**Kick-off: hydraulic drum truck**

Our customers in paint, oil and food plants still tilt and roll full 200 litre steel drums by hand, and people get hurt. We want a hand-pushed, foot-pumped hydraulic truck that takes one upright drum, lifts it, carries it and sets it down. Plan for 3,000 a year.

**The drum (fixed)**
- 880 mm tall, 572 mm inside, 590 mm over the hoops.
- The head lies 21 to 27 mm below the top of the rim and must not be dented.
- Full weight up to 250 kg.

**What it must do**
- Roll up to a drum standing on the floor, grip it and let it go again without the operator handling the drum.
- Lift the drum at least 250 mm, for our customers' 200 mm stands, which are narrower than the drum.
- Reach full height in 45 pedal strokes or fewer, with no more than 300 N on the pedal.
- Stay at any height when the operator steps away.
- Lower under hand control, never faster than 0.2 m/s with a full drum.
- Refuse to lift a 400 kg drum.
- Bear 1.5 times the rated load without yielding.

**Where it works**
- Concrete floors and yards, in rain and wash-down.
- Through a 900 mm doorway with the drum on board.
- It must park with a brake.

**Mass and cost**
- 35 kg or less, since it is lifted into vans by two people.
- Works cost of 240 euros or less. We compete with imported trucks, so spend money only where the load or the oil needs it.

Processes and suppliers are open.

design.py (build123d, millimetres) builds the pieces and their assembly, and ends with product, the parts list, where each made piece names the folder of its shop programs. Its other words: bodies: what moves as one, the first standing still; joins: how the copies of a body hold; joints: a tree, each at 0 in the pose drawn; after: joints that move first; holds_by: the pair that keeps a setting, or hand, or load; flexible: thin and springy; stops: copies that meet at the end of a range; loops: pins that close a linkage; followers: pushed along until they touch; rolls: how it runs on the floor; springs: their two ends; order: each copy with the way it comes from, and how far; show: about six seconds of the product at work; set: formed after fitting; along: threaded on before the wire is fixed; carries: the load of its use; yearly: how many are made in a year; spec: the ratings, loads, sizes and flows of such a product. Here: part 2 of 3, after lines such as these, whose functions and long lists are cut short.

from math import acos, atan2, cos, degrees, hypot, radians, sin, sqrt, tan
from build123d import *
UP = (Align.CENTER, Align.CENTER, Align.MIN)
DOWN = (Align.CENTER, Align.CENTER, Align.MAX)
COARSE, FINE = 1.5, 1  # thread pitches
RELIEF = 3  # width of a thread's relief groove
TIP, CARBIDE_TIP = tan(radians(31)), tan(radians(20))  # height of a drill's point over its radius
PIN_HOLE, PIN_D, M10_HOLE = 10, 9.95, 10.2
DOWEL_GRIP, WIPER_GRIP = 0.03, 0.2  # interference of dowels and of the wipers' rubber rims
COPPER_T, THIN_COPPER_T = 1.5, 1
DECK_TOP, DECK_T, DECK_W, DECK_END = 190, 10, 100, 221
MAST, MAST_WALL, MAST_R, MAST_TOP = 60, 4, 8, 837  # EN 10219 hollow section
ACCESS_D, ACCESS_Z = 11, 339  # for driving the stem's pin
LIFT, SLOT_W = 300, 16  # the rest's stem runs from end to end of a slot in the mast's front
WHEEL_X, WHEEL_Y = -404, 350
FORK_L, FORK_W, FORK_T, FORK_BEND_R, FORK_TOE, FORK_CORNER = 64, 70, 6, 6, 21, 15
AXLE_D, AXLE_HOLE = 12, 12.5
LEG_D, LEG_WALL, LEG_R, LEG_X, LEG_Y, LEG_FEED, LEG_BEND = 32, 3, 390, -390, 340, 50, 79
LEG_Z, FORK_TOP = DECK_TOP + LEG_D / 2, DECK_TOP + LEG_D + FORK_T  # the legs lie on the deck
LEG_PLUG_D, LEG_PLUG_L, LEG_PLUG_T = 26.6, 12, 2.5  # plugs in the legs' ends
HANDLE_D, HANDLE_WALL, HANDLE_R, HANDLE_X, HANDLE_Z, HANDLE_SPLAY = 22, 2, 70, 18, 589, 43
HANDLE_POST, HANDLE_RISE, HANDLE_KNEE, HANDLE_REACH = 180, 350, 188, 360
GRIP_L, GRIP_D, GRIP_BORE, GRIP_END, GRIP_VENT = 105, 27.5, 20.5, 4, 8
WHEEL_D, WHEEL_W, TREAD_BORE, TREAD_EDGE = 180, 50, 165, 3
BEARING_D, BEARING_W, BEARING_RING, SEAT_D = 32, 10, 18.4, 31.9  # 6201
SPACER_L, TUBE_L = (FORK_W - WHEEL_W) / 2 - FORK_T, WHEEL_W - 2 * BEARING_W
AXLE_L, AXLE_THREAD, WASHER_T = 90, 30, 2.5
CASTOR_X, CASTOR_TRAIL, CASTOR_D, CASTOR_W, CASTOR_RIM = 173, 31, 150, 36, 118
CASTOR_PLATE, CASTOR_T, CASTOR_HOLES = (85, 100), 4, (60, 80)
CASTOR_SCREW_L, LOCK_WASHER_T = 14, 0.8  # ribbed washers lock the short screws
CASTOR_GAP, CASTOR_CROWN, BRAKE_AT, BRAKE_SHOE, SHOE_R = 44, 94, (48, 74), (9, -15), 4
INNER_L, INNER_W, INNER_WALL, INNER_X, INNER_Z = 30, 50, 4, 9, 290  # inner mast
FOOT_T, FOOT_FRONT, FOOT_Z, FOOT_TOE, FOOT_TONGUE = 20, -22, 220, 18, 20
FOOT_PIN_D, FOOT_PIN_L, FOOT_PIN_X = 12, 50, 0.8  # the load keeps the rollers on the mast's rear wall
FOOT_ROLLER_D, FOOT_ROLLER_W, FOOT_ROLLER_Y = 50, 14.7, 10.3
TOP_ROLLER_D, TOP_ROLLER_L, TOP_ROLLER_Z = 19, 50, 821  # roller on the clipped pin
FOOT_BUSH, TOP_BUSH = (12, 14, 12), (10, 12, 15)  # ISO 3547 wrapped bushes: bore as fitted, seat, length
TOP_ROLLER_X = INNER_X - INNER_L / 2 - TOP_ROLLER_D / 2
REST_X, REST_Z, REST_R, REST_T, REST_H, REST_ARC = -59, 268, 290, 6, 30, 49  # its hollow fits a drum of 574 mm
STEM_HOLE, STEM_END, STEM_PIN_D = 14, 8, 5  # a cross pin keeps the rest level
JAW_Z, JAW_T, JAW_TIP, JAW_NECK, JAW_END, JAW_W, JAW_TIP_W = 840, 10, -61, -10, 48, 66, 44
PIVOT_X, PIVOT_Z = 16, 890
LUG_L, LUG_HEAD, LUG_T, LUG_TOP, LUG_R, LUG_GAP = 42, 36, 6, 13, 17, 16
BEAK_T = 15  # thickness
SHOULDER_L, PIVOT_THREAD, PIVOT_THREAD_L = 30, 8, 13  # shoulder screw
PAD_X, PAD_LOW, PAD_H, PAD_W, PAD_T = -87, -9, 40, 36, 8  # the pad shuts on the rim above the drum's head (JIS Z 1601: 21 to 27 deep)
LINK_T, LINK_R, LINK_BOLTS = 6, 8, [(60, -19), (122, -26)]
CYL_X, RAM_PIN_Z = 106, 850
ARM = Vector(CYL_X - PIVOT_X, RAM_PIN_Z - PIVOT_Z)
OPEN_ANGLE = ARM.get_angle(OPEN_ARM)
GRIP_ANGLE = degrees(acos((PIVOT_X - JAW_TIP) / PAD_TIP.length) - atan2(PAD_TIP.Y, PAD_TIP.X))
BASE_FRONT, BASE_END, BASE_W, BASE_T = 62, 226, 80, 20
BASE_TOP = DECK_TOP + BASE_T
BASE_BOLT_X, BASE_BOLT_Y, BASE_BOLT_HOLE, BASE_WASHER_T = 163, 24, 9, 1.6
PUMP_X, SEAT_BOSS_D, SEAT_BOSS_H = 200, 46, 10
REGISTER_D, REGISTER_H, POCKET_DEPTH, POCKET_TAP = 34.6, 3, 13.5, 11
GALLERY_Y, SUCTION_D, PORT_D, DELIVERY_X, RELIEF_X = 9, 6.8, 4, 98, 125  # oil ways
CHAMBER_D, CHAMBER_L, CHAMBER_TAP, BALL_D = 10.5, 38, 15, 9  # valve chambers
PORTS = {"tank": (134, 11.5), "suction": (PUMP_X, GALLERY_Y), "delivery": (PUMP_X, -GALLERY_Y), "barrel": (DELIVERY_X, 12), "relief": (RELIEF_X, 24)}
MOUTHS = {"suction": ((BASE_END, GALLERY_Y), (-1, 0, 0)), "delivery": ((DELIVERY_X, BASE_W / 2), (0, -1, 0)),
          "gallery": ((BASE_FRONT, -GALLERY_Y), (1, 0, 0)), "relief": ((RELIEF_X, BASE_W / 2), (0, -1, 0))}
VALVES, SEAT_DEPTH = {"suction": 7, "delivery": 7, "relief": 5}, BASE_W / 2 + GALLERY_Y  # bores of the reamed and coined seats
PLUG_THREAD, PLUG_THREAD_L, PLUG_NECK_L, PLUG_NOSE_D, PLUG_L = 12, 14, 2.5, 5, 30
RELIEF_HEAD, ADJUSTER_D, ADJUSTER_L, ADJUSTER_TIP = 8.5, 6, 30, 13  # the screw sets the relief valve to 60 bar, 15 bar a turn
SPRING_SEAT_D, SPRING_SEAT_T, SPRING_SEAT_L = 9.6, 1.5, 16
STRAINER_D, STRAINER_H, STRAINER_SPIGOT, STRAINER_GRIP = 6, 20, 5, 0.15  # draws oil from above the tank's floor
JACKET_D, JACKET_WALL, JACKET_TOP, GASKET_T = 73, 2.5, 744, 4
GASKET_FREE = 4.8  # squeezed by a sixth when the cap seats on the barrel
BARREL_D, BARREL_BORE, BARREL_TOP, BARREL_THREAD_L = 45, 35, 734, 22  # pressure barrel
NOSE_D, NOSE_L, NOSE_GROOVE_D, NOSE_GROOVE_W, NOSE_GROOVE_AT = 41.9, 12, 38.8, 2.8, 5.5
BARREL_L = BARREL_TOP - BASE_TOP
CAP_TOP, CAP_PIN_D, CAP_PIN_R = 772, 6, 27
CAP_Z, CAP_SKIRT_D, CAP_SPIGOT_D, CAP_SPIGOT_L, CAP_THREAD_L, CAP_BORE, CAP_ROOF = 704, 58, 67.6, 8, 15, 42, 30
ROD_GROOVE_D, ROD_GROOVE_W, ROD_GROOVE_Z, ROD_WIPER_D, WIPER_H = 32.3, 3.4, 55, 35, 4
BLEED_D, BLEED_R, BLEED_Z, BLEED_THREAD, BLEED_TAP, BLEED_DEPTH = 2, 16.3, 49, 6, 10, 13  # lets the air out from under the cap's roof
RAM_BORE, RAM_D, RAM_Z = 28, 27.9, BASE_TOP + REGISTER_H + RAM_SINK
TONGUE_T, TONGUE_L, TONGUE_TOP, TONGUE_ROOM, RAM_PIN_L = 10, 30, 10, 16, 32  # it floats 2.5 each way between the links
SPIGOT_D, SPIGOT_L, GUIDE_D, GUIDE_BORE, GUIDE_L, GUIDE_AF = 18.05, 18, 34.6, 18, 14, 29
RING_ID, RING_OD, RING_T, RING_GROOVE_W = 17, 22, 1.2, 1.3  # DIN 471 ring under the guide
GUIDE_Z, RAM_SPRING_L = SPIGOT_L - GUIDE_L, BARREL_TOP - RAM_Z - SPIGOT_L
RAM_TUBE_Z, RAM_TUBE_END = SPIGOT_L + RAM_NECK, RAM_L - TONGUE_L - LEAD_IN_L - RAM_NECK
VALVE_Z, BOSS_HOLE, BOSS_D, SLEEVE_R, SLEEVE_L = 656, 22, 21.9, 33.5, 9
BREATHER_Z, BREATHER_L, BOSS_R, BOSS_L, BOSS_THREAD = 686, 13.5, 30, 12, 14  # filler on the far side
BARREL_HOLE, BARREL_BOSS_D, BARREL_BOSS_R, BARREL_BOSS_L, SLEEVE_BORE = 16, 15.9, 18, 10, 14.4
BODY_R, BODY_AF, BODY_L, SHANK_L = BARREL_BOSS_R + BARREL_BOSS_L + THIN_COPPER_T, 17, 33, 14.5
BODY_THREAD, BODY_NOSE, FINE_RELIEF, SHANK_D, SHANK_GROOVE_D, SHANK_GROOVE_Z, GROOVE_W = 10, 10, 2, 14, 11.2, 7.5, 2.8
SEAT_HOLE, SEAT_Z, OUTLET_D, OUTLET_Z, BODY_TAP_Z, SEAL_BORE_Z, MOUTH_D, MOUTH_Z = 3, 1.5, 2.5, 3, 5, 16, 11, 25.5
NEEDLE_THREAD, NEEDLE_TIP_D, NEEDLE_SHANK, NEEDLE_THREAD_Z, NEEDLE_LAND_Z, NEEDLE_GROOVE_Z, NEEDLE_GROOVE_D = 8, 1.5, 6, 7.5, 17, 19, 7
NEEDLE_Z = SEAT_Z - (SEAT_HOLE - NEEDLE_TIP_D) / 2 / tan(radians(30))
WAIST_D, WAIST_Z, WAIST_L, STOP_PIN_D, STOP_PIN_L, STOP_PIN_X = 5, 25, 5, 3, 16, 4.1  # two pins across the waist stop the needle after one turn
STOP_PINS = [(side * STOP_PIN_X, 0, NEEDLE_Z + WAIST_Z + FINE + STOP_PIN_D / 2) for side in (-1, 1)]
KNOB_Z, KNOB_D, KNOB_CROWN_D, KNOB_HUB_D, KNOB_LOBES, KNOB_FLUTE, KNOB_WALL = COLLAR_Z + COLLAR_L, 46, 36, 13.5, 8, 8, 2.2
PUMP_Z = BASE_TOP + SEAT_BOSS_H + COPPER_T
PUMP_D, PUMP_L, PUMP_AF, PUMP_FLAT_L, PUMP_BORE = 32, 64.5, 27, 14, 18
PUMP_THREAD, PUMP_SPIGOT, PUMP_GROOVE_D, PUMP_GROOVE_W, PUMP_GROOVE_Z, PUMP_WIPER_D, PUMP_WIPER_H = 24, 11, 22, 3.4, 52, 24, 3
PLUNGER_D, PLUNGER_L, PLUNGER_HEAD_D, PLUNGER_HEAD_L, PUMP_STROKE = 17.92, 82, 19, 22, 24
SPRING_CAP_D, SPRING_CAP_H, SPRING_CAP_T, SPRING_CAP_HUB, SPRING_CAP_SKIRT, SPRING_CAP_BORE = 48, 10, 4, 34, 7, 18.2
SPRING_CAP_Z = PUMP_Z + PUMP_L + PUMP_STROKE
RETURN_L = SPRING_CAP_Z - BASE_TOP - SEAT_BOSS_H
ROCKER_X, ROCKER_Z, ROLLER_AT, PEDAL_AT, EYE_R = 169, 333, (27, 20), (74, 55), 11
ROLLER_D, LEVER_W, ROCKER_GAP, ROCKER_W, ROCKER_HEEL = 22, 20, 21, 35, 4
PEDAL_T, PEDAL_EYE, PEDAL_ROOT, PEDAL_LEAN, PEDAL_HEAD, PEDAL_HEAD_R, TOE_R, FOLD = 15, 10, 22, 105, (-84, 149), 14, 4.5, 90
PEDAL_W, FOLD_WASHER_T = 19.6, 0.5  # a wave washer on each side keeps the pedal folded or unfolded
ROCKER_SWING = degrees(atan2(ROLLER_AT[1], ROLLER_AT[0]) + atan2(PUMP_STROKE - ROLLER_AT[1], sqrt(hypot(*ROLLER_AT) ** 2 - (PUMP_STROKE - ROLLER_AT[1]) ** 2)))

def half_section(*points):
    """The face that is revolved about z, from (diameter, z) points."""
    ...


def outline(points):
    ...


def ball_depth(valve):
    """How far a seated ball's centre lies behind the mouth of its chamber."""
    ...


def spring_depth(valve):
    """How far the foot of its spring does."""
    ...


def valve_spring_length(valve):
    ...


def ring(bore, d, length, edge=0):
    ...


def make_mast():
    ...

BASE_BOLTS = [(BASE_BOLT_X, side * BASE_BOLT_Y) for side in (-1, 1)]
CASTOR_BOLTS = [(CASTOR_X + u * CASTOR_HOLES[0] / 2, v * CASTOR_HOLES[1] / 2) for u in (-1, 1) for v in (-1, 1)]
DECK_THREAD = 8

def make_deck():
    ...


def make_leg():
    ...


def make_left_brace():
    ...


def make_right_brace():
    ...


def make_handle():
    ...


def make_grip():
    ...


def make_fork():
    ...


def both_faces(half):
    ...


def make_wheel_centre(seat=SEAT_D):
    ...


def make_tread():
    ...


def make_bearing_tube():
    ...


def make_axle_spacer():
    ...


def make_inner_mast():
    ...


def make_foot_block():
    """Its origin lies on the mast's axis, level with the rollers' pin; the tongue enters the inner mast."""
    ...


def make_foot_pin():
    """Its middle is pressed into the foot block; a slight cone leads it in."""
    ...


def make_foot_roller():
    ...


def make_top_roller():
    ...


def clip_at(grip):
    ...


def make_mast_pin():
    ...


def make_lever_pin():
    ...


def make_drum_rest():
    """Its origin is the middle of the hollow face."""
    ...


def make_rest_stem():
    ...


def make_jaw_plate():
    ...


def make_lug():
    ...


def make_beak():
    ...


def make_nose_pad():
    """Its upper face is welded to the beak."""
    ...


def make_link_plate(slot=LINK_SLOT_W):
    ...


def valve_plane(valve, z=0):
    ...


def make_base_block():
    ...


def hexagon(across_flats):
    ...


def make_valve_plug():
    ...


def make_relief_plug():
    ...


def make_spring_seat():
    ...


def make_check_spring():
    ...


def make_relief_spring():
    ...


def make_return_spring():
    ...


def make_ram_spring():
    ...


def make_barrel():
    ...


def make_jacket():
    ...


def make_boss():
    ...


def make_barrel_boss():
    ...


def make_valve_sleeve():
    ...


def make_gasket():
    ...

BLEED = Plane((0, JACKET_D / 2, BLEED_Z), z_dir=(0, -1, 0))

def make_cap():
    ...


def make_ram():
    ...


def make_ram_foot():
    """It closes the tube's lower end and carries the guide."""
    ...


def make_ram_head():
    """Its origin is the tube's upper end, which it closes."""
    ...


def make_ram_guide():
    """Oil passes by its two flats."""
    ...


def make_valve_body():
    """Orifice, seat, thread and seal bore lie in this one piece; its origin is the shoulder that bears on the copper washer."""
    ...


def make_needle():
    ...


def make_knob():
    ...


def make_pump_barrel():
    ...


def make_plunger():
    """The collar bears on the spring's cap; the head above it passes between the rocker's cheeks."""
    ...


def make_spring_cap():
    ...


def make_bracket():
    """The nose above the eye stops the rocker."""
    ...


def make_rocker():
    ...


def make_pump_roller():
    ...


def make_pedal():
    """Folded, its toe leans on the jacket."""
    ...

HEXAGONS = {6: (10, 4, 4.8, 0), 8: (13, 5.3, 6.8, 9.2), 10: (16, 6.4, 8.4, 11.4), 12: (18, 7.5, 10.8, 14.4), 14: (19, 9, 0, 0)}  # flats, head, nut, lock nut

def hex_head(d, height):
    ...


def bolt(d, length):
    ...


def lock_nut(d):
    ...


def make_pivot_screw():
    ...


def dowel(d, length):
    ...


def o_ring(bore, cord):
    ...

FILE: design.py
def make_breather():
    with BuildPart() as piece:
        add(bolt(BOSS_THREAD, BREATHER_L))
        Hole(1)
    return piece.part


def wrapped_bush(bore, seat, length):
    return ring(bore, seat + DOWEL_GRIP, length)


def spring_pin(d, length):
    return open_ring(0.6 * d, d, length, 0.1 * d)


def make_adjuster():
    with BuildPart() as piece:
        Cylinder(ADJUSTER_D / 2, ADJUSTER_L, align=DOWN)
        chamfer(piece.edges().sort_by(Axis.Z)[0], 0.6)
        extrude(hexagon(3), -3.5, mode=Mode.SUBTRACT)
    return piece.part

def make_dome_nut():
    with BuildPart() as piece:
        Cylinder(4.75, 12, align=UP)
        fillet(piece.edges().sort_by(Axis.Z)[-1], 4.5)
        add(hex_head(ADJUSTER_D, HEXAGONS[ADJUSTER_D][2]))
        Cylinder(ADJUSTER_D / 2, 7.2, align=UP, mode=Mode.SUBTRACT)
    return piece.part


def make_bleed_screw():
    """Its origin is the mouth of its hole, and its cone shuts the air's way."""
    seat = BLEED_DEPTH + (BLEED_THREAD - FINE - BLEED_D) / 2 * TIP
    with BuildPart() as piece:
        extrude(Plane.XY.offset(-2) * hexagon(7), -5)
        revolve(half_section((0, -2), (BLEED_THREAD, -2), (BLEED_THREAD, BLEED_TAP - 2), (2 * BLEED_D, BLEED_TAP - 1), (2 * BLEED_D, seat - BLEED_D / 2),
                             (BLEED_D / 2, seat + BLEED_D / 4), (0, seat + BLEED_D / 4)), Axis.Z)
    return piece.part


def make_strainer():
    """The gauze in its windows is left out"""
    with BuildPart() as piece:
        Cylinder(STRAINER_D / 2, STRAINER_H, align=UP)
        Cylinder((PORT_D + STRAINER_GRIP) / 2, STRAINER_SPIGOT, align=DOWN)
        with Locations((0, 0, STRAINER_H - 2)):
            Cylinder(1.5, 2 * STRAINER_H, align=DOWN, mode=Mode.SUBTRACT)
            Box(STRAINER_D, 2.5, STRAINER_H - 8, align=DOWN, mode=Mode.SUBTRACT)
    return piece.part


def wire(path, d):
    with BuildPart() as piece:
        with BuildSketch(Plane(path @ 0, z_dir=path % 0)):
            Circle(d / 2)
        sweep(path=path)
    return piece.part


def make_r_clip():
    with BuildLine() as path:
        FilletPolyline((-22, 0), (19, 0), (19, 9), (12, 9), (7.5, 2.2), (2.5, 6), (-2.5, 6), (-7.5, 2.2), (-17, 7), radius=2)
    return wire(path.wire(), 2)


def make_split_pin():
    half = [(9, 6), (4.9, 0.6), (-4.9, 0.6), (-6.5, 2.4), (-10, 2.4)]
    with BuildLine() as path:
        FilletPolyline(half + [(x, -y) for x, y in reversed(half)], radius=1.2)
    return wire(path.wire(), 1.1)


def open_ring(bore, d, t, gap):
    with BuildPart() as piece:
        add(ring(bore, d, t))
        Box(d, gap, 2 * t, align=(Align.MIN, Align.CENTER, Align.CENTER), mode=Mode.SUBTRACT)
    return piece.part


def make_leg_plug():
    with BuildPart() as piece:
        Cylinder(LEG_D / 2, LEG_PLUG_T, align=DOWN)
        fillet(piece.edges().sort_by(Axis.Z)[0], 1.5)
        add(ring(LEG_PLUG_D - 2 * LEG_PLUG_T, LEG_PLUG_D, LEG_PLUG_L))
    return piece.part


def make_castor_plate():
    with BuildPart() as piece:
        with BuildSketch():
            RectangleRounded(*CASTOR_PLATE, 8)
        extrude(amount=-CASTOR_T)
        Cylinder(29, DECK_TOP - DECK_T - CASTOR_D / 2 - CASTOR_CROWN, align=DOWN)
        with GridLocations(*CASTOR_HOLES, 2, 2):
            Hole(BASE_BOLT_HOLE / 2)
    return piece.part


def make_castor_fork():
    """With its axle and the brake's housing; the origin is the wheel's centre."""
    wide = CASTOR_GAP / 2 + CASTOR_T
    with BuildPart() as piece:
        with BuildSketch() as leg:
            add(outline([(-54, CASTOR_CROWN), (-14, -16), (14, -16), (23, 0), (-6, 76), (-6, CASTOR_CROWN)]))
            fillet(leg.vertices().sort_by(Axis.Y)[:3], 6)
        extrude(amount=wide, both=True)
        extrude(outline([(-8, 70), (7, 41), (56, 68), (56, 81), (-8, 86)]), wide - 1.5, both=True)
        with Locations((0, CASTOR_CROWN - 2 * CASTOR_T)):
            Box(200, 200, CASTOR_GAP, align=(Align.CENTER, Align.MAX, Align.CENTER), mode=Mode.SUBTRACT)
        with Locations(Plane((-CASTOR_TRAIL, CASTOR_CROWN, 0), z_dir=(0, 1, 0))):
            Cylinder(33, 2 * CASTOR_T, align=DOWN)
        Cylinder(5, 2 * wide)
        with Locations(Plane.XY.offset(wide), Plane.YX.offset(wide)):
            add(hex_head(10, HEXAGONS[10][1]))
        with Locations(BRAKE_AT):
            Cylinder(3, 2 * wide + 1)
        with Locations([(20, 77, side * (wide - 1.5)) for side in (-1, 1)]):
            Cylinder(3, 4)
    return piece.part


def make_castor_brake():
    """The pedal, its release tab and its shoe; the origin is its rivet."""
    with BuildPart() as piece:
        with BuildSketch():
            add(outline([(-22, 19), (-14, 7), (-5, 7), (-7, 0), (5, -15), (11, -12), (8, 3), (20, 3), (30, -18), (33, -17), (25, 7), (48, 7), (50, 10), (-12, 10), (-19, 20)]))
            Circle(7)
            with Locations(BRAKE_SHOE):
                Circle(SHOE_R)
        extrude(amount=CASTOR_GAP / 2 - 0.3, both=True)
        Hole(3.1)
    return piece.part

def make_castor_wheel():
    face = CASTOR_W / 2
    half = [(10.2, CASTOR_GAP / 2 - 0.2), (30, CASTOR_GAP / 2 - 0.2), (36, 8), (CASTOR_RIM - 20, 8), (CASTOR_RIM - 14, face), (CASTOR_RIM, face)]
    with BuildPart() as piece:
        revolve(half_section(*both_faces(half)), Axis.Z)
        with PolarLocations(CASTOR_RIM / 4 + 4, 3, 55):
            Box(CASTOR_RIM / 2 - 18, 3, CASTOR_W - 10)
    return piece.part


def make_castor_tyre():
    with BuildPart() as piece:
        Cylinder(CASTOR_D / 2, CASTOR_W)
        fillet(piece.edges().filter_by(GeomType.CIRCLE), 12)
        Hole(CASTOR_RIM / 2)
    return piece.part


def brake_angle():
    """How far the castor's pedal turns until its shoe meets the tyre."""
    a, b, c = hypot(*BRAKE_AT), hypot(*BRAKE_SHOE), CASTOR_D / 2 + SHOE_R
    return Vector(BRAKE_SHOE).get_angle(-Vector(BRAKE_AT)) - degrees(acos((a * a + b * b - c * c) / (2 * a * b)))


def near(x, y, z, turn=0):
    """A place whose z axis points to the near side, with its y axis up."""
    return Location((x, y, z), (90, 0, turn))


def far(x, y, z, turn=0):
    return Location((x, y, z), (-90, 0, turn))


def valve_place(valve, depth):
    return valve_plane(valve, DECK_TOP).location * Pos(0, 0, depth)


AXLE_Z, DECK_Z, SIDES = WHEEL_D / 2, DECK_TOP - DECK_T, (-1, 1)
CASTOR_AXLE = (CASTOR_X + CASTOR_TRAIL, 0, CASTOR_D / 2)
BRAKE_PIVOT = (CASTOR_AXLE[0] + BRAKE_AT[0], 0, CASTOR_AXLE[2] + BRAKE_AT[1])
ROLLER_X, ROLLER_Z = ROCKER_X + ROLLER_AT[0], ROCKER_Z + ROLLER_AT[1]
PEDAL_X, PEDAL_Z = ROCKER_X + PEDAL_AT[0], ROCKER_Z + PEDAL_AT[1]
PLUNGER_Z = SPRING_CAP_Z + SPRING_CAP_H

if __name__ == "__main__":
    handles = [Location((HANDLE_X, side * (MAST + HANDLE_D) / 2, HANDLE_Z), (0, 0, side * HANDLE_SPLAY)) for side in SIDES]
    wheels = [near(WHEEL_X, side * WHEEL_Y, AXLE_Z, 52) for side in SIDES]
    axles = [near(WHEEL_X, side * WHEEL_Y, AXLE_Z) for side in SIDES]
    bearings = [wheel * Pos(0, 0, z) for wheel in wheels for z in (TUBE_L / 2, -WHEEL_W / 2)]
    valve = Location((CYL_X, 0, VALVE_Z), (0, 90, 0))
    cartridge = valve * Location((0, 0, BODY_R), (0, 0, 90))
    needle = valve * Pos(0, 0, BODY_R + NEEDLE_Z)

    breather = far(CYL_X, 0, BREATHER_Z)
    foot_rollers = [place(FOOT_PIN_X, side * FOOT_ROLLER_Y, FOOT_Z) for place, side in zip((near, far), SIDES)]
    top_roller = near(TOP_ROLLER_X, TOP_ROLLER_L / 2, TOP_ROLLER_Z)
    clamp = near(PIVOT_X, 0, PIVOT_Z)
    flip = Rot(180, 0, 0)
    leg, handle, grip, fork, lug, link = make_leg(), make_handle(), make_grip(), make_fork(), make_lug(), make_link_plate()
    centre, tread, spacer, bearing_tube = make_wheel_centre(), make_tread(), make_axle_spacer(), make_bearing_tube()
    foot_roller, lever_pin, split_pin, plug, check_spring = make_foot_roller(), make_lever_pin(), make_split_pin(), make_valve_plug(), make_check_spring()
    assembly = Compound(children=[
        Pos(0, 0, DECK_Z) * make_deck(),  # Deck-1
        Pos(0, 0, DECK_TOP) * make_mast(),  # Mast-1
        *[Pos(0, 0, LEG_Z) * turn * leg for turn in (flip, Rot())],  # Leg
        *[Location((LEG_X - LEG_FEED, side * LEG_Y, LEG_Z), (0, 90, 0)) * make_leg_plug() for side in SIDES],  # Leg plug
        *[Pos(WHEEL_X, side * WHEEL_Y, AXLE_Z) * fork for side in SIDES],  # Fork
        Pos() * make_left_brace(),  # Left brace-1
        Pos() * make_right_brace(),  # Right brace-1
        *[place * handle for place in handles],  # Handle
        *[place * Location((HANDLE_REACH - GRIP_L + GRIP_END, 0, HANDLE_RISE), (0, 90, 0)) * grip for place in handles],  # Grip
        *[place * centre for place in wheels],  # Wheel centre
        *[place * tread for place in wheels],  # Tread
        *[place * ring(BEARING_RING, BEARING_D, BEARING_W, 0.3) for place in bearings],  # Bearing outer ring
        *[place * ring(AXLE_D, BEARING_RING, BEARING_W) for place in bearings],  # Bearing inner ring
        *[place * Pos(0, 0, -TUBE_L / 2) * bearing_tube for place in axles],  # Bearing tube
        *[place * Pos(0, 0, z) * spacer for place in axles for z in (WHEEL_W / 2, -WHEEL_W / 2 - SPACER_L)],  # Axle spacer
        *[place * Pos(0, 0, FORK_W / 2) * ring(13, 24, WASHER_T) for place in axles],  # Axle washer
        *[place * Pos(0, 0, FORK_W / 2 + WASHER_T) * bolt(AXLE_D, AXLE_L) for place in axles],  # Axle bolt
        *[place * flip * Pos(0, 0, FORK_W / 2) * lock_nut(AXLE_D) for place in axles],  # Axle nut
        Pos(CASTOR_X, 0, DECK_Z) * make_castor_plate(),  # Castor plate-1
        near(*CASTOR_AXLE) * make_castor_fork(),  # Castor fork-1
        near(*CASTOR_AXLE) * make_castor_wheel(),  # Castor wheel-1
        near(*CASTOR_AXLE) * make_castor_tyre(),  # Castor tyre-1
        near(*BRAKE_PIVOT) * make_castor_brake(),  # Castor brake-1
        *[Pos(x, y, DECK_Z - CASTOR_T) * flip * ring(8.4, 13, LOCK_WASHER_T) for x, y in CASTOR_BOLTS],  # Castor lock washer
        *[Pos(x, y, DECK_Z - CASTOR_T - LOCK_WASHER_T) * flip * bolt(DECK_THREAD, CASTOR_SCREW_L) for x, y in CASTOR_BOLTS],  # Castor screw
        Pos(INNER_X, 0, INNER_Z) * make_inner_mast(),  # Inner mast-1
        near(0, FOOT_T / 2, FOOT_Z) * make_foot_block(),  # Foot block-1
        near(FOOT_PIN_X, 0, FOOT_Z) * make_foot_pin(),  # Foot pin-1
        *[place * foot_roller for place in foot_rollers],  # Foot roller
        *[place * wrapped_bush(*FOOT_BUSH) for place in foot_rollers],  # Foot bush
        top_roller * make_top_roller(),  # Top roller-1
        *[top_roller * Pos(0, 0, z) * wrapped_bush(*TOP_BUSH) for z in (0, TOP_ROLLER_L - TOP_BUSH[2])],  # Top bush
        near(TOP_ROLLER_X, MAST / 2, TOP_ROLLER_Z, -35) * make_mast_pin(),  # Mast pin-1
        near(TOP_ROLLER_X, MAST / 2 - clip_at(MAST), TOP_ROLLER_Z, -35) * make_r_clip(),  # R-clip-1
        Pos(REST_X, 0, REST_Z) * make_drum_rest(),  # Drum rest-1
        Location((STEM_END, 0, REST_Z), (0, -90, 0)) * make_rest_stem(),  # Rest stem-1
        near(0, FOOT_T / 2, REST_Z, 90) * spring_pin(STEM_PIN_D, FOOT_T),  # Stem pin-1
        Pos(0, 0, JAW_Z) * make_jaw_plate(),  # Jaw plate-1
        *[clamp * Pos(0, 0, z) * lug for z in (LUG_GAP / 2, -LUG_GAP / 2 - LUG_T)],  # Lug
        clamp * Pos(0, 0, -BEAK_T / 2) * make_beak(),  # Beak-1
        Location((PIVOT_X + PAD_X - PAD_T, 0, PIVOT_Z + PAD_LOW + PAD_H / 2), (180, 90, 0)) * make_nose_pad(),  # Nose pad-1
        clamp * Pos(0, 0, LUG_GAP / 2 + LUG_T) * make_pivot_screw(),  # Pivot screw-1
        clamp * flip * Pos(0, 0, LUG_GAP / 2 + LUG_T) * ring(10.5, 20, 2),  # Pivot washer-1
        clamp * flip * Pos(0, 0, SHOULDER_L - LUG_GAP / 2 - LUG_T) * lock_nut(PIVOT_THREAD),  # Pivot nut-1
        *[clamp * Pos(0, 0, z) * link for z in (BEAK_T / 2, -BEAK_T / 2 - LINK_T)],  # Link plate
        *[clamp * Pos(x, y, -BEAK_T / 2 - LINK_T) * flip * bolt(10, 40) for x, y in LINK_BOLTS],  # Link bolt
        *[clamp * Pos(x, y, BEAK_T / 2 + LINK_T) * Rot(0, 0, 30) * lock_nut(10) for x, y in LINK_BOLTS],  # Lock nut
        Pos(0, 0, DECK_TOP) * make_base_block(),  # Base block-1
        *[Pos(x, y, BASE_TOP) * ring(8.4, 16, BASE_WASHER_T) for x, y in BASE_BOLTS],  # Base washer
        *[Pos(x, y, BASE_TOP + BASE_WASHER_T) * bolt(DECK_THREAD, 30) for x, y in BASE_BOLTS],  # Base bolt
        *[valve_place(v, ball_depth(v)) * Sphere(BALL_D / 2) for v in VALVES],  # Ball
        *[valve_place(v, spring_depth(v)) * check_spring for v in ("suction", "delivery")],  # Check spring
        valve_place("relief", spring_depth("relief")) * make_relief_spring(),  # Relief spring-1
        valve_place("relief", ADJUSTER_TIP) * make_spring_seat(),  # Spring seat-1
        *[valve_place(mouth, -COPPER_T) * ring(12.2, 17, COPPER_T) for mouth in MOUTHS],  # Plug washer
        *[valve_place(mouth, -COPPER_T) * plug for mouth in ("suction", "delivery", "gallery")],  # Valve plug
        valve_place("relief", -COPPER_T) * make_relief_plug(),  # Relief plug-1
        valve_place("relief", ADJUSTER_TIP - ADJUSTER_L) * flip * make_adjuster(),  # Relief screw-1
        valve_place("relief", -COPPER_T - RELIEF_HEAD) * flip * ring(6.2, 10, THIN_COPPER_T),  # Relief washer-1
        valve_place("relief", -COPPER_T - RELIEF_HEAD - THIN_COPPER_T) * flip * make_dome_nut(),  # Relief nut-1
        Pos(*PORTS["tank"], BASE_TOP) * make_strainer(),  # Strainer-1
        Pos(CYL_X, 0, BASE_TOP) * make_barrel(),  # Barrel-1
        Pos(CYL_X, 0, BASE_TOP) * make_jacket(),  # Jacket-1
        breather * Pos(0, 0, BOSS_R) * make_boss(),  # Boss-1
        breather * Pos(0, 0, BOSS_R + BOSS_L) * ring(14.2, 18, COPPER_T),  # Boss washer-1
        breather * Pos(0, 0, BOSS_R + BOSS_L + COPPER_T) * make_breather(),  # Breather-1
        valve * Pos(0, 0, BARREL_BOSS_R) * make_barrel_boss(),  # Barrel boss-1
        valve * Pos(0, 0, SLEEVE_R) * make_valve_sleeve(),  # Valve sleeve-1
        cartridge * make_valve_body(),  # Valve body-1
        cartridge * flip * ring(10.2, 13.5, THIN_COPPER_T),  # Valve washer-1
        cartridge * Pos(0, 0, SHANK_GROOVE_Z + GROOVE_W / 2) * o_ring(11, 2),  # Sleeve O-ring-1
        *[cartridge * near(x, STOP_PIN_L / 2, z, 90 - side * 90) * spring_pin(STOP_PIN_D, STOP_PIN_L) for side, (x, _, z) in zip(SIDES, STOP_PINS)],  # Stop pin
        needle * make_needle(),  # Needle-1
        needle * Pos(0, 0, NEEDLE_GROOVE_Z + GROOVE_W / 2) * o_ring(7, 2),  # Needle O-ring-1
        needle * Pos(0, 0, KNOB_Z) * make_knob(),  # Knob-1
        Pos(CYL_X, 0, BARREL_TOP - NOSE_GROOVE_AT) * o_ring(38.5, 2),  # Barrel O-ring-1
        Pos(CYL_X, 0, JACKET_TOP + (GASKET_T - GASKET_FREE) / 2) * make_gasket(),  # Gasket-1
        Pos(CYL_X, 0, CAP_Z) * make_cap(),  # Cap-1
        Pos(CYL_X, 0, CAP_Z) * BLEED.location * make_bleed_screw(),  # Bleed screw-1
        Pos(CYL_X, 0, CAP_Z + ROD_GROOVE_Z + ROD_GROOVE_W / 2) * o_ring(27.5, 2.5),  # Ram O-ring-1
        Pos(CYL_X, 0, CAP_TOP - WIPER_H) * ring(RAM_D - 0.2, ROD_WIPER_D + WIPER_GRIP, WIPER_H),  # Ram wiper-1
        Pos(CYL_X, 0, RAM_Z + RAM_TUBE_Z) * make_ram(),  # Ram-1
        Pos(CYL_X, 0, RAM_Z) * make_ram_foot(),  # Ram foot-1
        Pos(CYL_X, 0, RAM_Z + RAM_TUBE_END) * make_ram_head(),  # Ram head-1
        Pos(CYL_X, 0, RAM_Z + GUIDE_Z) * make_ram_guide(),  # Ram guide-1
        Pos(CYL_X, 0, RAM_Z + GUIDE_Z - RING_T) * open_ring(RING_ID, RING_OD, RING_T, 3),  # Stop ring-1
        Pos(CYL_X, 0, RAM_Z + SPIGOT_L) * make_ram_spring(),  # Ram spring-1
        near(CYL_X, RAM_PIN_L / 2, RAM_PIN_Z) * dowel(PIN_HOLE, RAM_PIN_L),  # Ram pin-1
        Pos(PUMP_X, 0, PUMP_Z - COPPER_T) * ring(24.2, 30, COPPER_T),  # Pump washer-1
        Pos(PUMP_X, 0, PUMP_Z) * make_pump_barrel(),  # Pump barrel-1
        Pos(PUMP_X, 0, PUMP_Z + PUMP_GROOVE_Z + PUMP_GROOVE_W / 2) * o_ring(17.5, 2.5),  # Plunger O-ring-1
        Pos(PUMP_X, 0, PUMP_Z + PUMP_L - PUMP_WIPER_H) * ring(PLUNGER_D - 0.2, PUMP_WIPER_D + WIPER_GRIP, PUMP_WIPER_H),  # Plunger wiper-1
        Pos(PUMP_X, 0, SPRING_CAP_Z - RETURN_L) * make_return_spring(),  # Return spring-1
        Pos(PUMP_X, 0, SPRING_CAP_Z) * make_spring_cap(),  # Spring cap-1
        Pos(PUMP_X, 0, PLUNGER_Z) * make_plunger(),  # Plunger-1
        near(ROCKER_X, LEVER_W / 2, ROCKER_Z) * make_bracket(),  # Bracket-1
        near(ROCKER_X, 0, ROCKER_Z) * make_rocker(),  # Rocker-1
        near(ROLLER_X, LEVER_W / 2, ROLLER_Z) * make_pump_roller(),  # Pump roller-1

        near(PEDAL_X, 0, PEDAL_Z) * make_pedal(),  # Pedal-1
        *[place(PEDAL_X, side * PEDAL_W / 2, PEDAL_Z) * ring(10.5, 20, FOLD_WASHER_T) for place, side in zip((near, far), SIDES)],  # Fold washer
        near(ROCKER_X, ROCKER_W / 2, ROCKER_Z, -100) * lever_pin,  # Rocker pin-1
        *[far(x, -ROCKER_W / 2, z, -100) * lever_pin for x, z in ((ROLLER_X, ROLLER_Z), (PEDAL_X, PEDAL_Z))],  # Lever pin
        near(ROCKER_X, ROCKER_W / 2 - clip_at(ROCKER_W), ROCKER_Z, -100) * split_pin,  # Split pin-1
        *[far(x, clip_at(ROCKER_W) - ROCKER_W / 2, z, -100) * split_pin for x, z in ((ROLLER_X, ROLLER_Z), (PEDAL_X, PEDAL_Z))],  # Split pin
    ])


def made(name, material, finish, *threads):
    return {name: {"folder": name.lower().replace(" ", "_"), "material": material, "finish": finish, **({"threads": list(threads)} if threads else {})}}


def thread(male, d, pitch, start, end):
    start, end = (p if isinstance(p, tuple) else (0, 0, p) for p in (start, end))
    return {"male": male, "d": d, "pitch": pitch, "from": start, "to": end}


def copies(name, *numbers):
    return [f"{name}-{n}" for n in numbers]


def put(names, way=None, travel=0, **more):
    return {"put": [names] if isinstance(names, str) else names, **({"from": way, "travel": travel} if way else {}), **more}


def hinge(name, on, at, axis=(0, 1, 0), **more):
    return {"name": name, "type": "hinge", "on": on, "moves": more.pop("moves", name), "at": at, "axis": axis, **more}


def ball_lift(valve):
    return ball_depth(valve) - BALL_D / 2 - (ADJUSTER_TIP + SPRING_SEAT_L if valve == "relief" else PLUG_L - COPPER_T)


def way_out(mouth):
    return [-c for c in MOUTHS[mouth][1]]


def valve_point(valve, depth):
    return tuple(valve_place(valve, depth).position)


S235, S355, C45, FREE = "mild steel S235", "structural steel S355", "steel C45", "free-cutting steel 11SMnPb30"
RED, BLACK, ZINC, FLAKE = "#e01808 paint", "black paint", "zinc steel", "zinc flake steel"
CASTOR = "braked swivel castor 150 x 36, 200 kg"

ABOVE, BELOW, NEAR, FAR, FRONT, REAR = (0, 0, 1), (0, 0, -1), (0, -1, 0), (0, 1, 0), (-1, 0, 0), (1, 0, 0)
FRAME = ["Deck-1", "Mast-1", "Left brace-1", "Right brace-1", *copies("Leg", 1, 2), *copies("Fork", 1, 2), *copies("Handle", 1, 2)]
CARRIAGE = ["Inner mast-1", "Foot block-1", "Foot pin-1", "Jaw plate-1", "Lug-1", "Lug-2", "Drum rest-1", "Rest stem-1", "Stem pin-1"]
VALVE_SPRINGS = {"suction": "Check spring-1", "delivery": "Check spring-2", "relief": "Relief spring-1"}
BALL_STOPS = {"suction": "Valve plug-1", "delivery": "Valve plug-2", "relief": "Spring seat-1"}
PLUG_MALE = thread(True, PLUG_THREAD, COARSE, COPPER_T + PLUG_NECK_L, PLUG_THREAD_L)

product = {
    "name": "Hydraulic drum truck",
    "yearly": 3000,
    "pieces": {
        **made("Deck", S355, RED), **made("Mast", S355, RED), **made("Leg", S355, RED), **made("Fork", S235, RED),
        **made("Left brace", S355, RED), **made("Right brace", S355, RED), **made("Handle", S355, RED),
        **made("Grip", "rubber EPDM", "black rubber"),
        **made("Wheel centre", "PA6-GF30", "black plastic"), **made("Tread", "TPU", "#d81c14 plastic"),
        **made("Bearing tube", FREE, ZINC), **made("Axle spacer", FREE, ZINC),
        **made("Inner mast", S355, BLACK), **made("Foot block", S355, BLACK), **made("Foot pin", C45, ZINC),
        **made("Foot roller", C45, "blackened steel"), **made("Top roller", C45, "blackened steel"), **made("Mast pin", C45, ZINC),
        **made("Drum rest", S355, BLACK), **made("Rest stem", S355, BLACK),
        **made("Jaw plate", S355, BLACK), **made("Lug", S355, BLACK), **made("Beak", S355, BLACK),
        **made("Nose pad", S355, BLACK), **made("Link plate", "wear steel 450 HB", BLACK),
        **made("Base block", S355, BLACK, thread(False, PUMP_THREAD, COARSE, (PUMP_X, 0, BASE_T + SEAT_BOSS_H), (PUMP_X, 0, BASE_T + SEAT_BOSS_H - POCKET_TAP)),
               *[thread(False, PLUG_THREAD, COARSE, tuple(valve_plane(v).origin), tuple(valve_plane(v).offset(CHAMBER_TAP).origin)) for v in MOUTHS]),
        **made("Valve plug", FREE, "blackened steel", PLUG_MALE), **made("Spring seat", FREE, "steel"),
        **made("Relief plug", FREE, "blackened steel", PLUG_MALE, thread(False, ADJUSTER_D, FINE, -RELIEF_HEAD, PLUG_THREAD_L)),
        **made("Check spring", "spring steel", "steel"), **made("Relief spring", "spring steel", "steel"), **made("Return spring", "spring steel", ZINC),
        **made("Ram spring", "spring steel", "steel"),
        **made("Barrel boss", S235, "steel", thread(False, BODY_THREAD, FINE, 0, BARREL_BOSS_L)), **made("Valve sleeve", S235, BLACK),
        **made("Barrel", S355, "steel", thread(True, BARREL_D, COARSE, BARREL_L - NOSE_L - BARREL_THREAD_L, BARREL_L - NOSE_L)),
        **made("Jacket", S235, BLACK), **made("Boss", S235, BLACK, thread(False, BOSS_THREAD, COARSE, 0, BOSS_L)),
        **made("Gasket", "rubber NBR", "#e4e2d0 rubber"),
        **made("Cap", C45, BLACK, thread(False, BARREL_D, COARSE, 0, CAP_THREAD_L),
               thread(False, BLEED_THREAD, FINE, tuple(BLEED.origin), tuple(BLEED.offset(BLEED_TAP).origin))),
        **made("Ram", S355, "chrome"), **made("Ram foot", S355, "chrome"), **made("Ram head", S355, "chrome"), **made("Ram guide", "brass C360", "brass"),
        **made("Valve body", FREE, ZINC, thread(True, BODY_THREAD, FINE, -BODY_NOSE, -THIN_COPPER_T - FINE_RELIEF),
               thread(False, NEEDLE_THREAD, FINE, BODY_TAP_Z, SEAL_BORE_Z)),
        **made("Needle", C45, ZINC, thread(True, NEEDLE_THREAD, FINE, NEEDLE_THREAD_Z, NEEDLE_LAND_Z - FINE_RELIEF)),
        **made("Knob", "PA6-GF30", "black plastic"),
        **made("Pump barrel", C45, "#7a6a40 steel", thread(True, PUMP_THREAD, COARSE, -PUMP_SPIGOT, -RELIEF)),
        **made("Plunger", C45, "chrome"), **made("Spring cap", FREE, ZINC), **made("Bracket", S355, BLACK),
        **made("Rocker", "cast steel", BLACK), **made("Pedal", "cast steel", BLACK), **made("Pump roller", C45, "blackened steel"),
        **made("Lever pin", C45, "blackened steel"), **made("Rocker pin", C45, ZINC),
        "Bearing outer ring": {"bought": "BEARING 6201"}, "Bearing inner ring": {"bought": "BEARING 6201"},
        "Axle bolt": {"bought": "hexagon bolt ISO 4014 M12x90 8.8", "material": "bolt steel 23MnB4", "finish": ZINC,
                      "threads": [thread(True, AXLE_D, 1.75, AXLE_THREAD - AXLE_L, -AXLE_L)]},
        "Axle washer": {"bought": "ISO7089 M12"}, "Axle nut": {"bought": "ISO7040 M12"},
        "Castor plate": {"bought": CASTOR, "material": "steel", "finish": ZINC}, "Castor fork": {"bought": CASTOR, "material": "steel", "finish": ZINC},
        "Castor brake": {"bought": CASTOR, "material": "steel", "finish": ZINC},
        "Castor wheel": {"bought": CASTOR, "material": "PP", "finish": "black plastic"}, "Castor tyre": {"bought": CASTOR, "material": "TPU", "finish": "#d81c14 plastic"},
        "Castor screw": {"bought": f"ISO4017 M8x{CASTOR_SCREW_L}", "finish": FLAKE},
        "Castor lock washer": {"bought": "ribbed lock washer DIN 9250 S8, 8.4x13x0.8", "material": "spring steel", "finish": FLAKE},  # conical when free; drawn as fitted
        "Base bolt": {"bought": "ISO4017 M8x30", "finish": FLAKE}, "Base washer": {"bought": "ISO7089 M8"},  # set with threadlocker
        "Leg plug": {"bought": "ribbed end plug for 32 x 3 tube", "material": "TPE", "finish": "black plastic"},
        "Ram pin": {"bought": "hardened dowel ISO 8734 10x32", "material": "bearing steel 100Cr6", "finish": "steel"},
        **{name: {"bought": f"PTFE-lined wrapped bush ISO 3547 {size}", "material": "sintered bronze", "finish": "bronze"}
           for name, size in (("Foot bush", "12x14x12"), ("Top bush", "10x12x15"))},
        **{name: {"bought": f"spring pin ISO 8752 {size}", "material": "spring steel", "finish": "blackened steel"}  # 0.4 wider when free; drawn as fitted
           for name, size in (("Stem pin", "5x20"), ("Stop pin", "3x16"))},
        "Pivot screw": {"bought": "shoulder screw ISO 7379 10x30 M8 12.9", "material": "alloy steel 42CrMo4", "finish": "blackened steel",
                        "threads": [thread(True, PIVOT_THREAD, 1.25, -SHOULDER_L, -SHOULDER_L - PIVOT_THREAD_L)]},
        "Pivot washer": {"bought": "ISO7089 M10"}, "Pivot nut": {"bought": "ISO7040 M8"},
        "Link bolt": {"bought": "ISO4017 M10x40", "finish": FLAKE}, "Lock nut": {"bought": "ISO7040 M10"},
        "R-clip": {"bought": "R-clip 2 mm for a 10 mm pin", "material": "spring steel", "finish": ZINC, "flexible": True},
        "Split pin": {"bought": "split pin ISO 1234 2.5x20", "material": "steel", "finish": ZINC, "set": True},  # its legs are spread once it is fitted
        "Stop ring": {"bought": "retaining ring DIN 471 18x1.2", "material": "spring steel", "finish": "blackened steel", "flexible": True},
        "Ball": {"bought": "BALL 9"}, "Relief screw": {"bought": "ISO4026 M6x30"}, "Relief nut": {"bought": "DIN1587 M6"},
        "Fold washer": {"bought": "DIN137 M10", "material": "stainless spring steel 301", "finish": "stainless steel"},  # a coat would rub off
        **{name: {"bought": f"copper sealing washer {size}", "material": "copper", "finish": "copper"} for name, size in
           (("Relief washer", "6x10x1"), ("Valve washer", "10x13.5x1"), ("Plug washer", "12x17x1.5"), ("Boss washer", "14x18x1.5"), ("Pump washer", "24x30x1.5"))},
        "Strainer": {"bought": "push-in suction strainer 6x20, 0.2 gauze", "material": "PA6", "finish": "white plastic"},
        "Bleed screw": {"bought": "bleed screw M6 with cone point", "material": "steel", "finish": "blackened steel", "threads": [thread(True, BLEED_THREAD, FINE, -2, BLEED_TAP - 2)]},
        "Breather": {"bought": "breather plug M14x1.5", "material": "steel", "finish": "blackened steel", "threads": [thread(True, BOSS_THREAD, COARSE, 0, -BREATHER_L)]},
        **{name: {"bought": f"ORING {size}", "material": "rubber NBR"} for name, size in
           (("Needle O-ring", "7x2"), ("Sleeve O-ring", "11x2"), ("Barrel O-ring", "38.5x2"), ("Ram O-ring", "27.5x2.5"), ("Plunger O-ring", "17.5x2.5"))},
        "Ram wiper": {"bought": "steel-cored polyurethane wiper ring 28x35x4", "material": "TPU", "finish": "black rubber"},
        "Plunger wiper": {"bought": "steel-cored polyurethane wiper ring 18x24x3", "material": "TPU", "finish": "black rubber"},
    },
    "bodies": {
        "frame": ["Deck-1"],
        "carriage": CARRIAGE + ["Pivot screw-1", "Pivot washer-1", "Pivot nut-1"],
        "beak": ["Beak-1", "Nose pad-1", *copies("Link plate", 1, 2), *copies("Link bolt", 1, 2), *copies("Lock nut", 1, 2)],
        "ram": ["Ram-1", "Ram foot-1", "Ram head-1", "Ram guide-1", "Stop ring-1", "Ram pin-1"],
        "top roller": ["Top roller-1", *copies("Top bush", 1, 2)],
        "left foot roller": ["Foot roller-1", "Foot bush-1"], "right foot roller": ["Foot roller-2", "Foot bush-2"],
        "rocker": ["Rocker-1", *copies("Lever pin", 1, 2), *copies("Split pin", 2, 3), *copies("Fold washer", 1, 2)],
        "pump roller": ["Pump roller-1"], "pedal": ["Pedal-1"], "plunger": ["Plunger-1", "Spring cap-1"],
        "needle": ["Needle-1", "Needle O-ring-1", "Knob-1"],
        **{f"{v} ball": [f"Ball-{n}"] for n, v in enumerate(VALVES, 1)},
        "left wheel": ["Wheel centre-1", "Tread-1", *copies("Bearing outer ring", 1, 2)],
        "right wheel": ["Wheel centre-2", "Tread-2", *copies("Bearing outer ring", 3, 4)],
        "castor": ["Castor fork-1"], "castor wheel": ["Castor wheel-1", "Castor tyre-1"], "brake": ["Castor brake-1"],
    },
    "joins": [
        *[[a, b, "weld"] for a, b in (  # MIG fillets; mast, deck and legs are tacked in the jig, and one seam runs round them
            ("Mast-1", "Deck-1"), ("Leg-1", "Mast-1"), ("Leg-2", "Mast-1"), ("Leg-1", "Deck-1"), ("Leg-2", "Deck-1"), ("Fork-1", "Leg-1"), ("Fork-2", "Leg-2"),
            ("Left brace-1", "Mast-1"), ("Left brace-1", "Fork-1"), ("Right brace-1", "Mast-1"), ("Right brace-1", "Fork-2"),
            ("Handle-1", "Mast-1"), ("Handle-2", "Mast-1"), ("Foot block-1", "Inner mast-1"), ("Jaw plate-1", "Inner mast-1"),
            ("Lug-1", "Jaw plate-1"), ("Lug-2", "Jaw plate-1"), ("Nose pad-1", "Beak-1"), ("Drum rest-1", "Rest stem-1"),
            ("Barrel-1", "Base block-1"), ("Jacket-1", "Base block-1"), ("Boss-1", "Jacket-1"), ("Bracket-1", "Jacket-1"),
            ("Barrel boss-1", "Barrel-1"), ("Valve sleeve-1", "Jacket-1"),
            ("Ram foot-1", "Ram-1"), ("Ram head-1", "Ram-1"))],  # the ram's are butt seams, ground flush
        *[[a, b, "press"] for a, b in (
            ("Grip-1", "Handle-1"), ("Grip-2", "Handle-2"), ("Leg plug-1", "Leg-1"), ("Leg plug-2", "Leg-2"),
            ("Foot pin-1", "Foot block-1"), ("Stem pin-1", "Foot block-1"), ("Stem pin-1", "Rest stem-1"),
            ("Ram pin-1", "Ram head-1"), ("Ram guide-1", "Ram foot-1"), ("Strainer-1", "Base block-1"),
            *[pair for n in (1, 2) for pair in ((f"Foot bush-{n}", f"Foot roller-{n}"), (f"Top bush-{n}", "Top roller-1"), (f"Stop pin-{n}", "Valve body-1"))],
            ("Ram wiper-1", "Cap-1"), ("Plunger wiper-1", "Pump barrel-1"),
            *[(f"Bearing outer ring-{n}", f"Wheel centre-{(n + 1) // 2}") for n in (1, 2, 3, 4)])],
        ["Tread-1", "Wheel centre-1", "overmould"], ["Tread-2", "Wheel centre-2", "overmould"], ["Knob-1", "Needle-1", "overmould"],
    ],
    "joints": [
        {"name": "lift", "type": "slide", "on": "frame", "moves": "carriage", "at": (INNER_X, 0, JAW_Z), "axis": ABOVE, "range": [0, LIFT], "after": {"grip": GRIP_ANGLE}, "holds_by": "load"},
        # The shut needle keeps the beak's setting, through the oil under the ram
        hinge("grip", "carriage", (PIVOT_X, 0, PIVOT_Z), NEAR, moves="beak", range=[-OPEN_ANGLE, GRIP_ANGLE], after={"lift": 0}, holds_by=["Needle-1", "Valve body-1"]),
        {"name": "ram", "type": "slide", "on": "frame", "moves": "ram", "at": (CYL_X, 0, CAP_TOP), "axis": ABOVE, "holds_by": "load"},
        hinge("top roller", "frame", (TOP_ROLLER_X, 0, TOP_ROLLER_Z)),
        hinge("left foot roller", "carriage", (FOOT_PIN_X, -FOOT_T, FOOT_Z)), hinge("right foot roller", "carriage", (FOOT_PIN_X, FOOT_T, FOOT_Z)),
        hinge("pump", "frame", (ROCKER_X, 0, ROCKER_Z), moves="rocker", range=[0, ROCKER_SWING], after={"unfold": FOLD}),
        hinge("unfold", "rocker", (PEDAL_X, 0, PEDAL_Z), moves="pedal", range=[0, FOLD], holds_by=["Fold washer-1", "Pedal-1"]),
        hinge("pump roller", "rocker", (ROLLER_X, 0, ROLLER_Z)),
        {"name": "plunger", "type": "slide", "on": "frame", "moves": "plunger", "at": (PUMP_X, 0, PLUNGER_Z), "axis": BELOW, "range": [0, PUMP_STROKE]},
        {"name": "release", "type": "screw", "on": "frame", "moves": "needle", "at": (CYL_X + BODY_R, 0, VALVE_Z), "axis": REAR, "pitch": FINE, "range": [0, 360]},
        *[{"name": v, "type": "slide", "on": "frame", "moves": f"{v} ball", "at": valve_point(v, ball_depth(v)), "axis": way_out(v),
           "range": [0, ball_lift(v)], "holds_by": "load"} for v in VALVES],
        hinge("left wheel", "frame", (WHEEL_X, -WHEEL_Y, AXLE_Z)), hinge("right wheel", "frame", (WHEEL_X, WHEEL_Y, AXLE_Z)),
        hinge("swivel", "frame", (CASTOR_X, 0, DECK_Z), ABOVE, moves="castor"), hinge("castor wheel", "castor", CASTOR_AXLE),
        hinge("brake", "castor", BRAKE_PIVOT, range=[0, brake_angle()], holds_by=["Castor brake-1", "Castor fork-1"]),
    ],
    "loops": [{"between": ["beak", "ram"], "type": "slot", "at": (CYL_X, 0, RAM_PIN_Z), "axis": FAR, "along": (ARM.X / ARM.length, 0, ARM.Y / ARM.length)}],
    "followers": [{"joint": "plunger", "between": ["Plunger-1", "Pump roller-1"], "toward": -1}],
    "stops": [{"joint": joint, "at": at, "between": [a, b]} for joint, at, a, b in (
        ("lift", 0, "Rest stem-1", "Mast-1"), ("lift", LIFT, "Rest stem-1", "Mast-1"),
        ("grip", -OPEN_ANGLE, "Ram foot-1", "Base block-1"), ("grip", GRIP_ANGLE, "Nose pad-1", "Jaw plate-1"),
        ("pump", 0, "Rocker-1", "Bracket-1"), ("plunger", PUMP_STROKE, "Spring cap-1", "Pump barrel-1"),
        ("unfold", 0, "Pedal-1", "Jacket-1"), ("unfold", FOLD, "Pedal-1", "Rocker-1"),
        ("release", 0, "Needle-1", "Valve body-1"), ("release", 360, "Needle-1", "Stop pin-1"),
        ("brake", brake_angle(), "Castor brake-1", "Castor tyre-1"),
        *[(v, at, f"Ball-{n}", other) for n, v in enumerate(VALVES, 1) for at, other in ((0, "Base block-1"), (ball_lift(v), BALL_STOPS[v]))])],
    "springs": [
        {"copy": "Return spring-1", "from": ["frame", (PUMP_X, 0, SPRING_CAP_Z - RETURN_L)], "to": ["plunger", (PUMP_X, 0, SPRING_CAP_Z)]},
        {"copy": "Ram spring-1", "from": ["ram", (CYL_X, 0, RAM_Z + SPIGOT_L)], "to": ["frame", (CYL_X, 0, BARREL_TOP)]},
        *[{"copy": VALVE_SPRINGS[v], "from": ["frame", valve_point(v, spring_depth(v))],
           "to": [f"{v} ball", valve_point(v, spring_depth(v) + valve_spring_length(v))]} for v in VALVES],
    ],
    "rolls": {"along": FRONT, "wheels": [["left wheel", "Tread-1"], ["right wheel", "Tread-2"], ["castor wheel", "Castor tyre-1"]]},
    "order": [
        put("Deck-1"), put("Mast-1", ABOVE, 30), put("Leg-1", NEAR, 40), put("Leg-2", FAR, 40), put(copies("Fork", 1, 2), ABOVE, 170),
        put("Left brace-1", (0, -1, 1), 40), put("Right brace-1", (0, 1, 1), 40), put("Handle-1", NEAR, 40), put("Handle-2", FAR, 40),
        {"group": "carriage", "steps": [
            put("Inner mast-1"), put("Foot block-1", BELOW, 50), put("Jaw plate-1", ABOVE, 20), put(copies("Lug", 1, 2), ABOVE, 20),
            put("Foot pin-1", NEAR, 50), *[step for n, side in ((1, NEAR), (2, FAR)) for step in (
                {"group": f"foot roller {n}", "steps": [put(f"Foot roller-{n}"), put(f"Foot bush-{n}", side, 20)]}, put(f"@foot roller {n}", side, 20))]]},
        put("@carriage", ABOVE, 660),
        {"group": "rest", "steps": [put("Rest stem-1"), put("Drum rest-1", FRONT, 20)]}, put("@rest", FRONT, 45),
        # The carriage is raised until the stem lies behind the mast's low hole
        put("Stem pin-1", NEAR, 50, aside={name: (0, 0, REST_Z - ACCESS_Z) for name in FRAME}),
        {"group": "top roller", "steps": [put("Top roller-1"), put("Top bush-1", FAR, 20), put("Top bush-2", NEAR, 20)]},
        put("@top roller", path=[(0, 0, 40), (-80, 0, 0)], aside={name: (0, 0, 60) for name in CARRIAGE + copies("Foot roller", 1, 2) + copies("Foot bush", 1, 2)}),
        put("Mast pin-1", FAR, 75), put("R-clip-1", (cos(radians(35)), 0, -sin(radians(35))), 35),

        *[step for n in (1, 2) for step in (
            {"group": f"wheel {n}", "steps": [
                put(f"Wheel centre-{n}"), put(f"Tread-{n}", in_place="poured"),  # injected round the centre
                put([f"Bearing outer ring-{2 * n}", f"Bearing inner ring-{2 * n}"], FAR, 20), put(f"Bearing tube-{n}", NEAR, 50),
                put([f"Bearing outer ring-{2 * n - 1}", f"Bearing inner ring-{2 * n - 1}"], NEAR, 20)]},
            put(f"@wheel {n}", BELOW, 120))],
        put(copies("Axle spacer", 1, 2, 3, 4), BELOW, 110), put(copies("Axle washer", 1, 2), NEAR, 10),
        put(copies("Axle bolt", 1, 2), NEAR, 100), put(copies("Axle nut", 1, 2), FAR, 25),
        put(["Castor plate-1", "Castor fork-1", "Castor wheel-1", "Castor tyre-1", "Castor brake-1"], BELOW, 30),
        *[put(f"{name}-{n}", path=[(0, 0, -CASTOR_SCREW_L - 0.5), (0, 2 * y, 0)]) for n, (_, y) in enumerate(CASTOR_BOLTS, 1) for name in ("Castor lock washer", "Castor screw")],

        {"group": "hydraulic unit", "steps": [
            # A mandrel in the barrel's boss lines up the sleeve, and a dummy cap the jacket, while they are welded
            put("Base block-1"), put("Barrel-1", ABOVE, 20), put("Barrel boss-1", REAR, 20), put("Jacket-1", ABOVE, 560),
            put("Valve sleeve-1", REAR, 20), put("Boss-1", FAR, 20), put("Bracket-1", REAR, 20),
            # The weldment is flushed through its open holes, and each seat is coined with a spare ball
            put("Strainer-1", ABOVE, 560),
            *[put(name, way_out(v), 50) for n, v in enumerate(VALVES, 1) for name in (f"Ball-{n}", VALVE_SPRINGS[v])], put("Spring seat-1", FAR, 50),
            *[put(name, way_out(mouth), 50) for n, mouth in enumerate(MOUTHS, 1) for name in (f"Plug washer-{n}", "Relief plug-1" if mouth == "relief" else f"Valve plug-{n}")],
            put("Relief screw-1", FAR, 35), put("Relief washer-1", FAR, 15), put("Relief nut-1", FAR, 15),
            {"group": "ram", "steps": [put("Ram-1"), put("Ram foot-1", BELOW, 20), put("Ram head-1", ABOVE, 20), put("Ram guide-1", BELOW, 25), put("Stop ring-1", BELOW, 10)]},
            put("@ram", ABOVE, 560), put("Ram spring-1", ABOVE, 630), put("Barrel O-ring-1", ABOVE, 150), put("Gasket-1", ABOVE, 130),
            {"group": "cap", "steps": [put("Cap-1"), put("Ram O-ring-1", ABOVE, 40), put("Ram wiper-1", ABOVE, 10), put("Bleed screw-1", FAR, 20)]},
            put("@cap", ABOVE, 170), put("Ram pin-1", NEAR, 30),
            {"group": "pump", "steps": [put("Pump barrel-1"), put("Plunger O-ring-1", ABOVE, 20), put("Plunger wiper-1", ABOVE, 10)]},
            put("Pump washer-1", ABOVE, 10), put("@pump", ABOVE, 20), put("Return spring-1", ABOVE, 75),  # tied short until the rocker is pinned
            put("Spring cap-1", path=[(0, 0, 8), (60, 0, 0)]), put("Plunger-1", ABOVE, 90),
            {"group": "lever", "steps": [
                put("Rocker-1"), put("Pump roller-1", (1, 0, -1), 35), put("Pedal-1", ABOVE, 35), put(copies("Fold washer", 1, 2), ABOVE, 35),
                put(copies("Lever pin", 1, 2), NEAR, 50), put(copies("Split pin", 2, 3), (cos(radians(80)), 0, -sin(radians(80))), 25)]},
            put("@lever", (1, 0, 2), 90), put("Rocker pin-1", FAR, 50), put("Split pin-1", (cos(radians(80)), 0, sin(radians(80))), 25),
            {"group": "valve", "steps": [
                put("Needle-1"), put("Knob-1", REAR, 25),  # moulded on the needle, not pushed on
                put("Needle O-ring-1", FRONT, 40), put("Valve body-1", FRONT, 50), put(copies("Stop pin", 1, 2), ABOVE, 20),
                put("Sleeve O-ring-1", FRONT, 25), put("Valve washer-1", FRONT, 15)]},
            put("@valve", REAR, 30), put("Boss washer-1", FAR, 10), put("Breather-1", FAR, 20)]},
        put("@hydraulic unit", REAR, 200), put(copies("Base washer", 1, 2), ABOVE, 10), put(copies("Base bolt", 1, 2), ABOVE, 35),
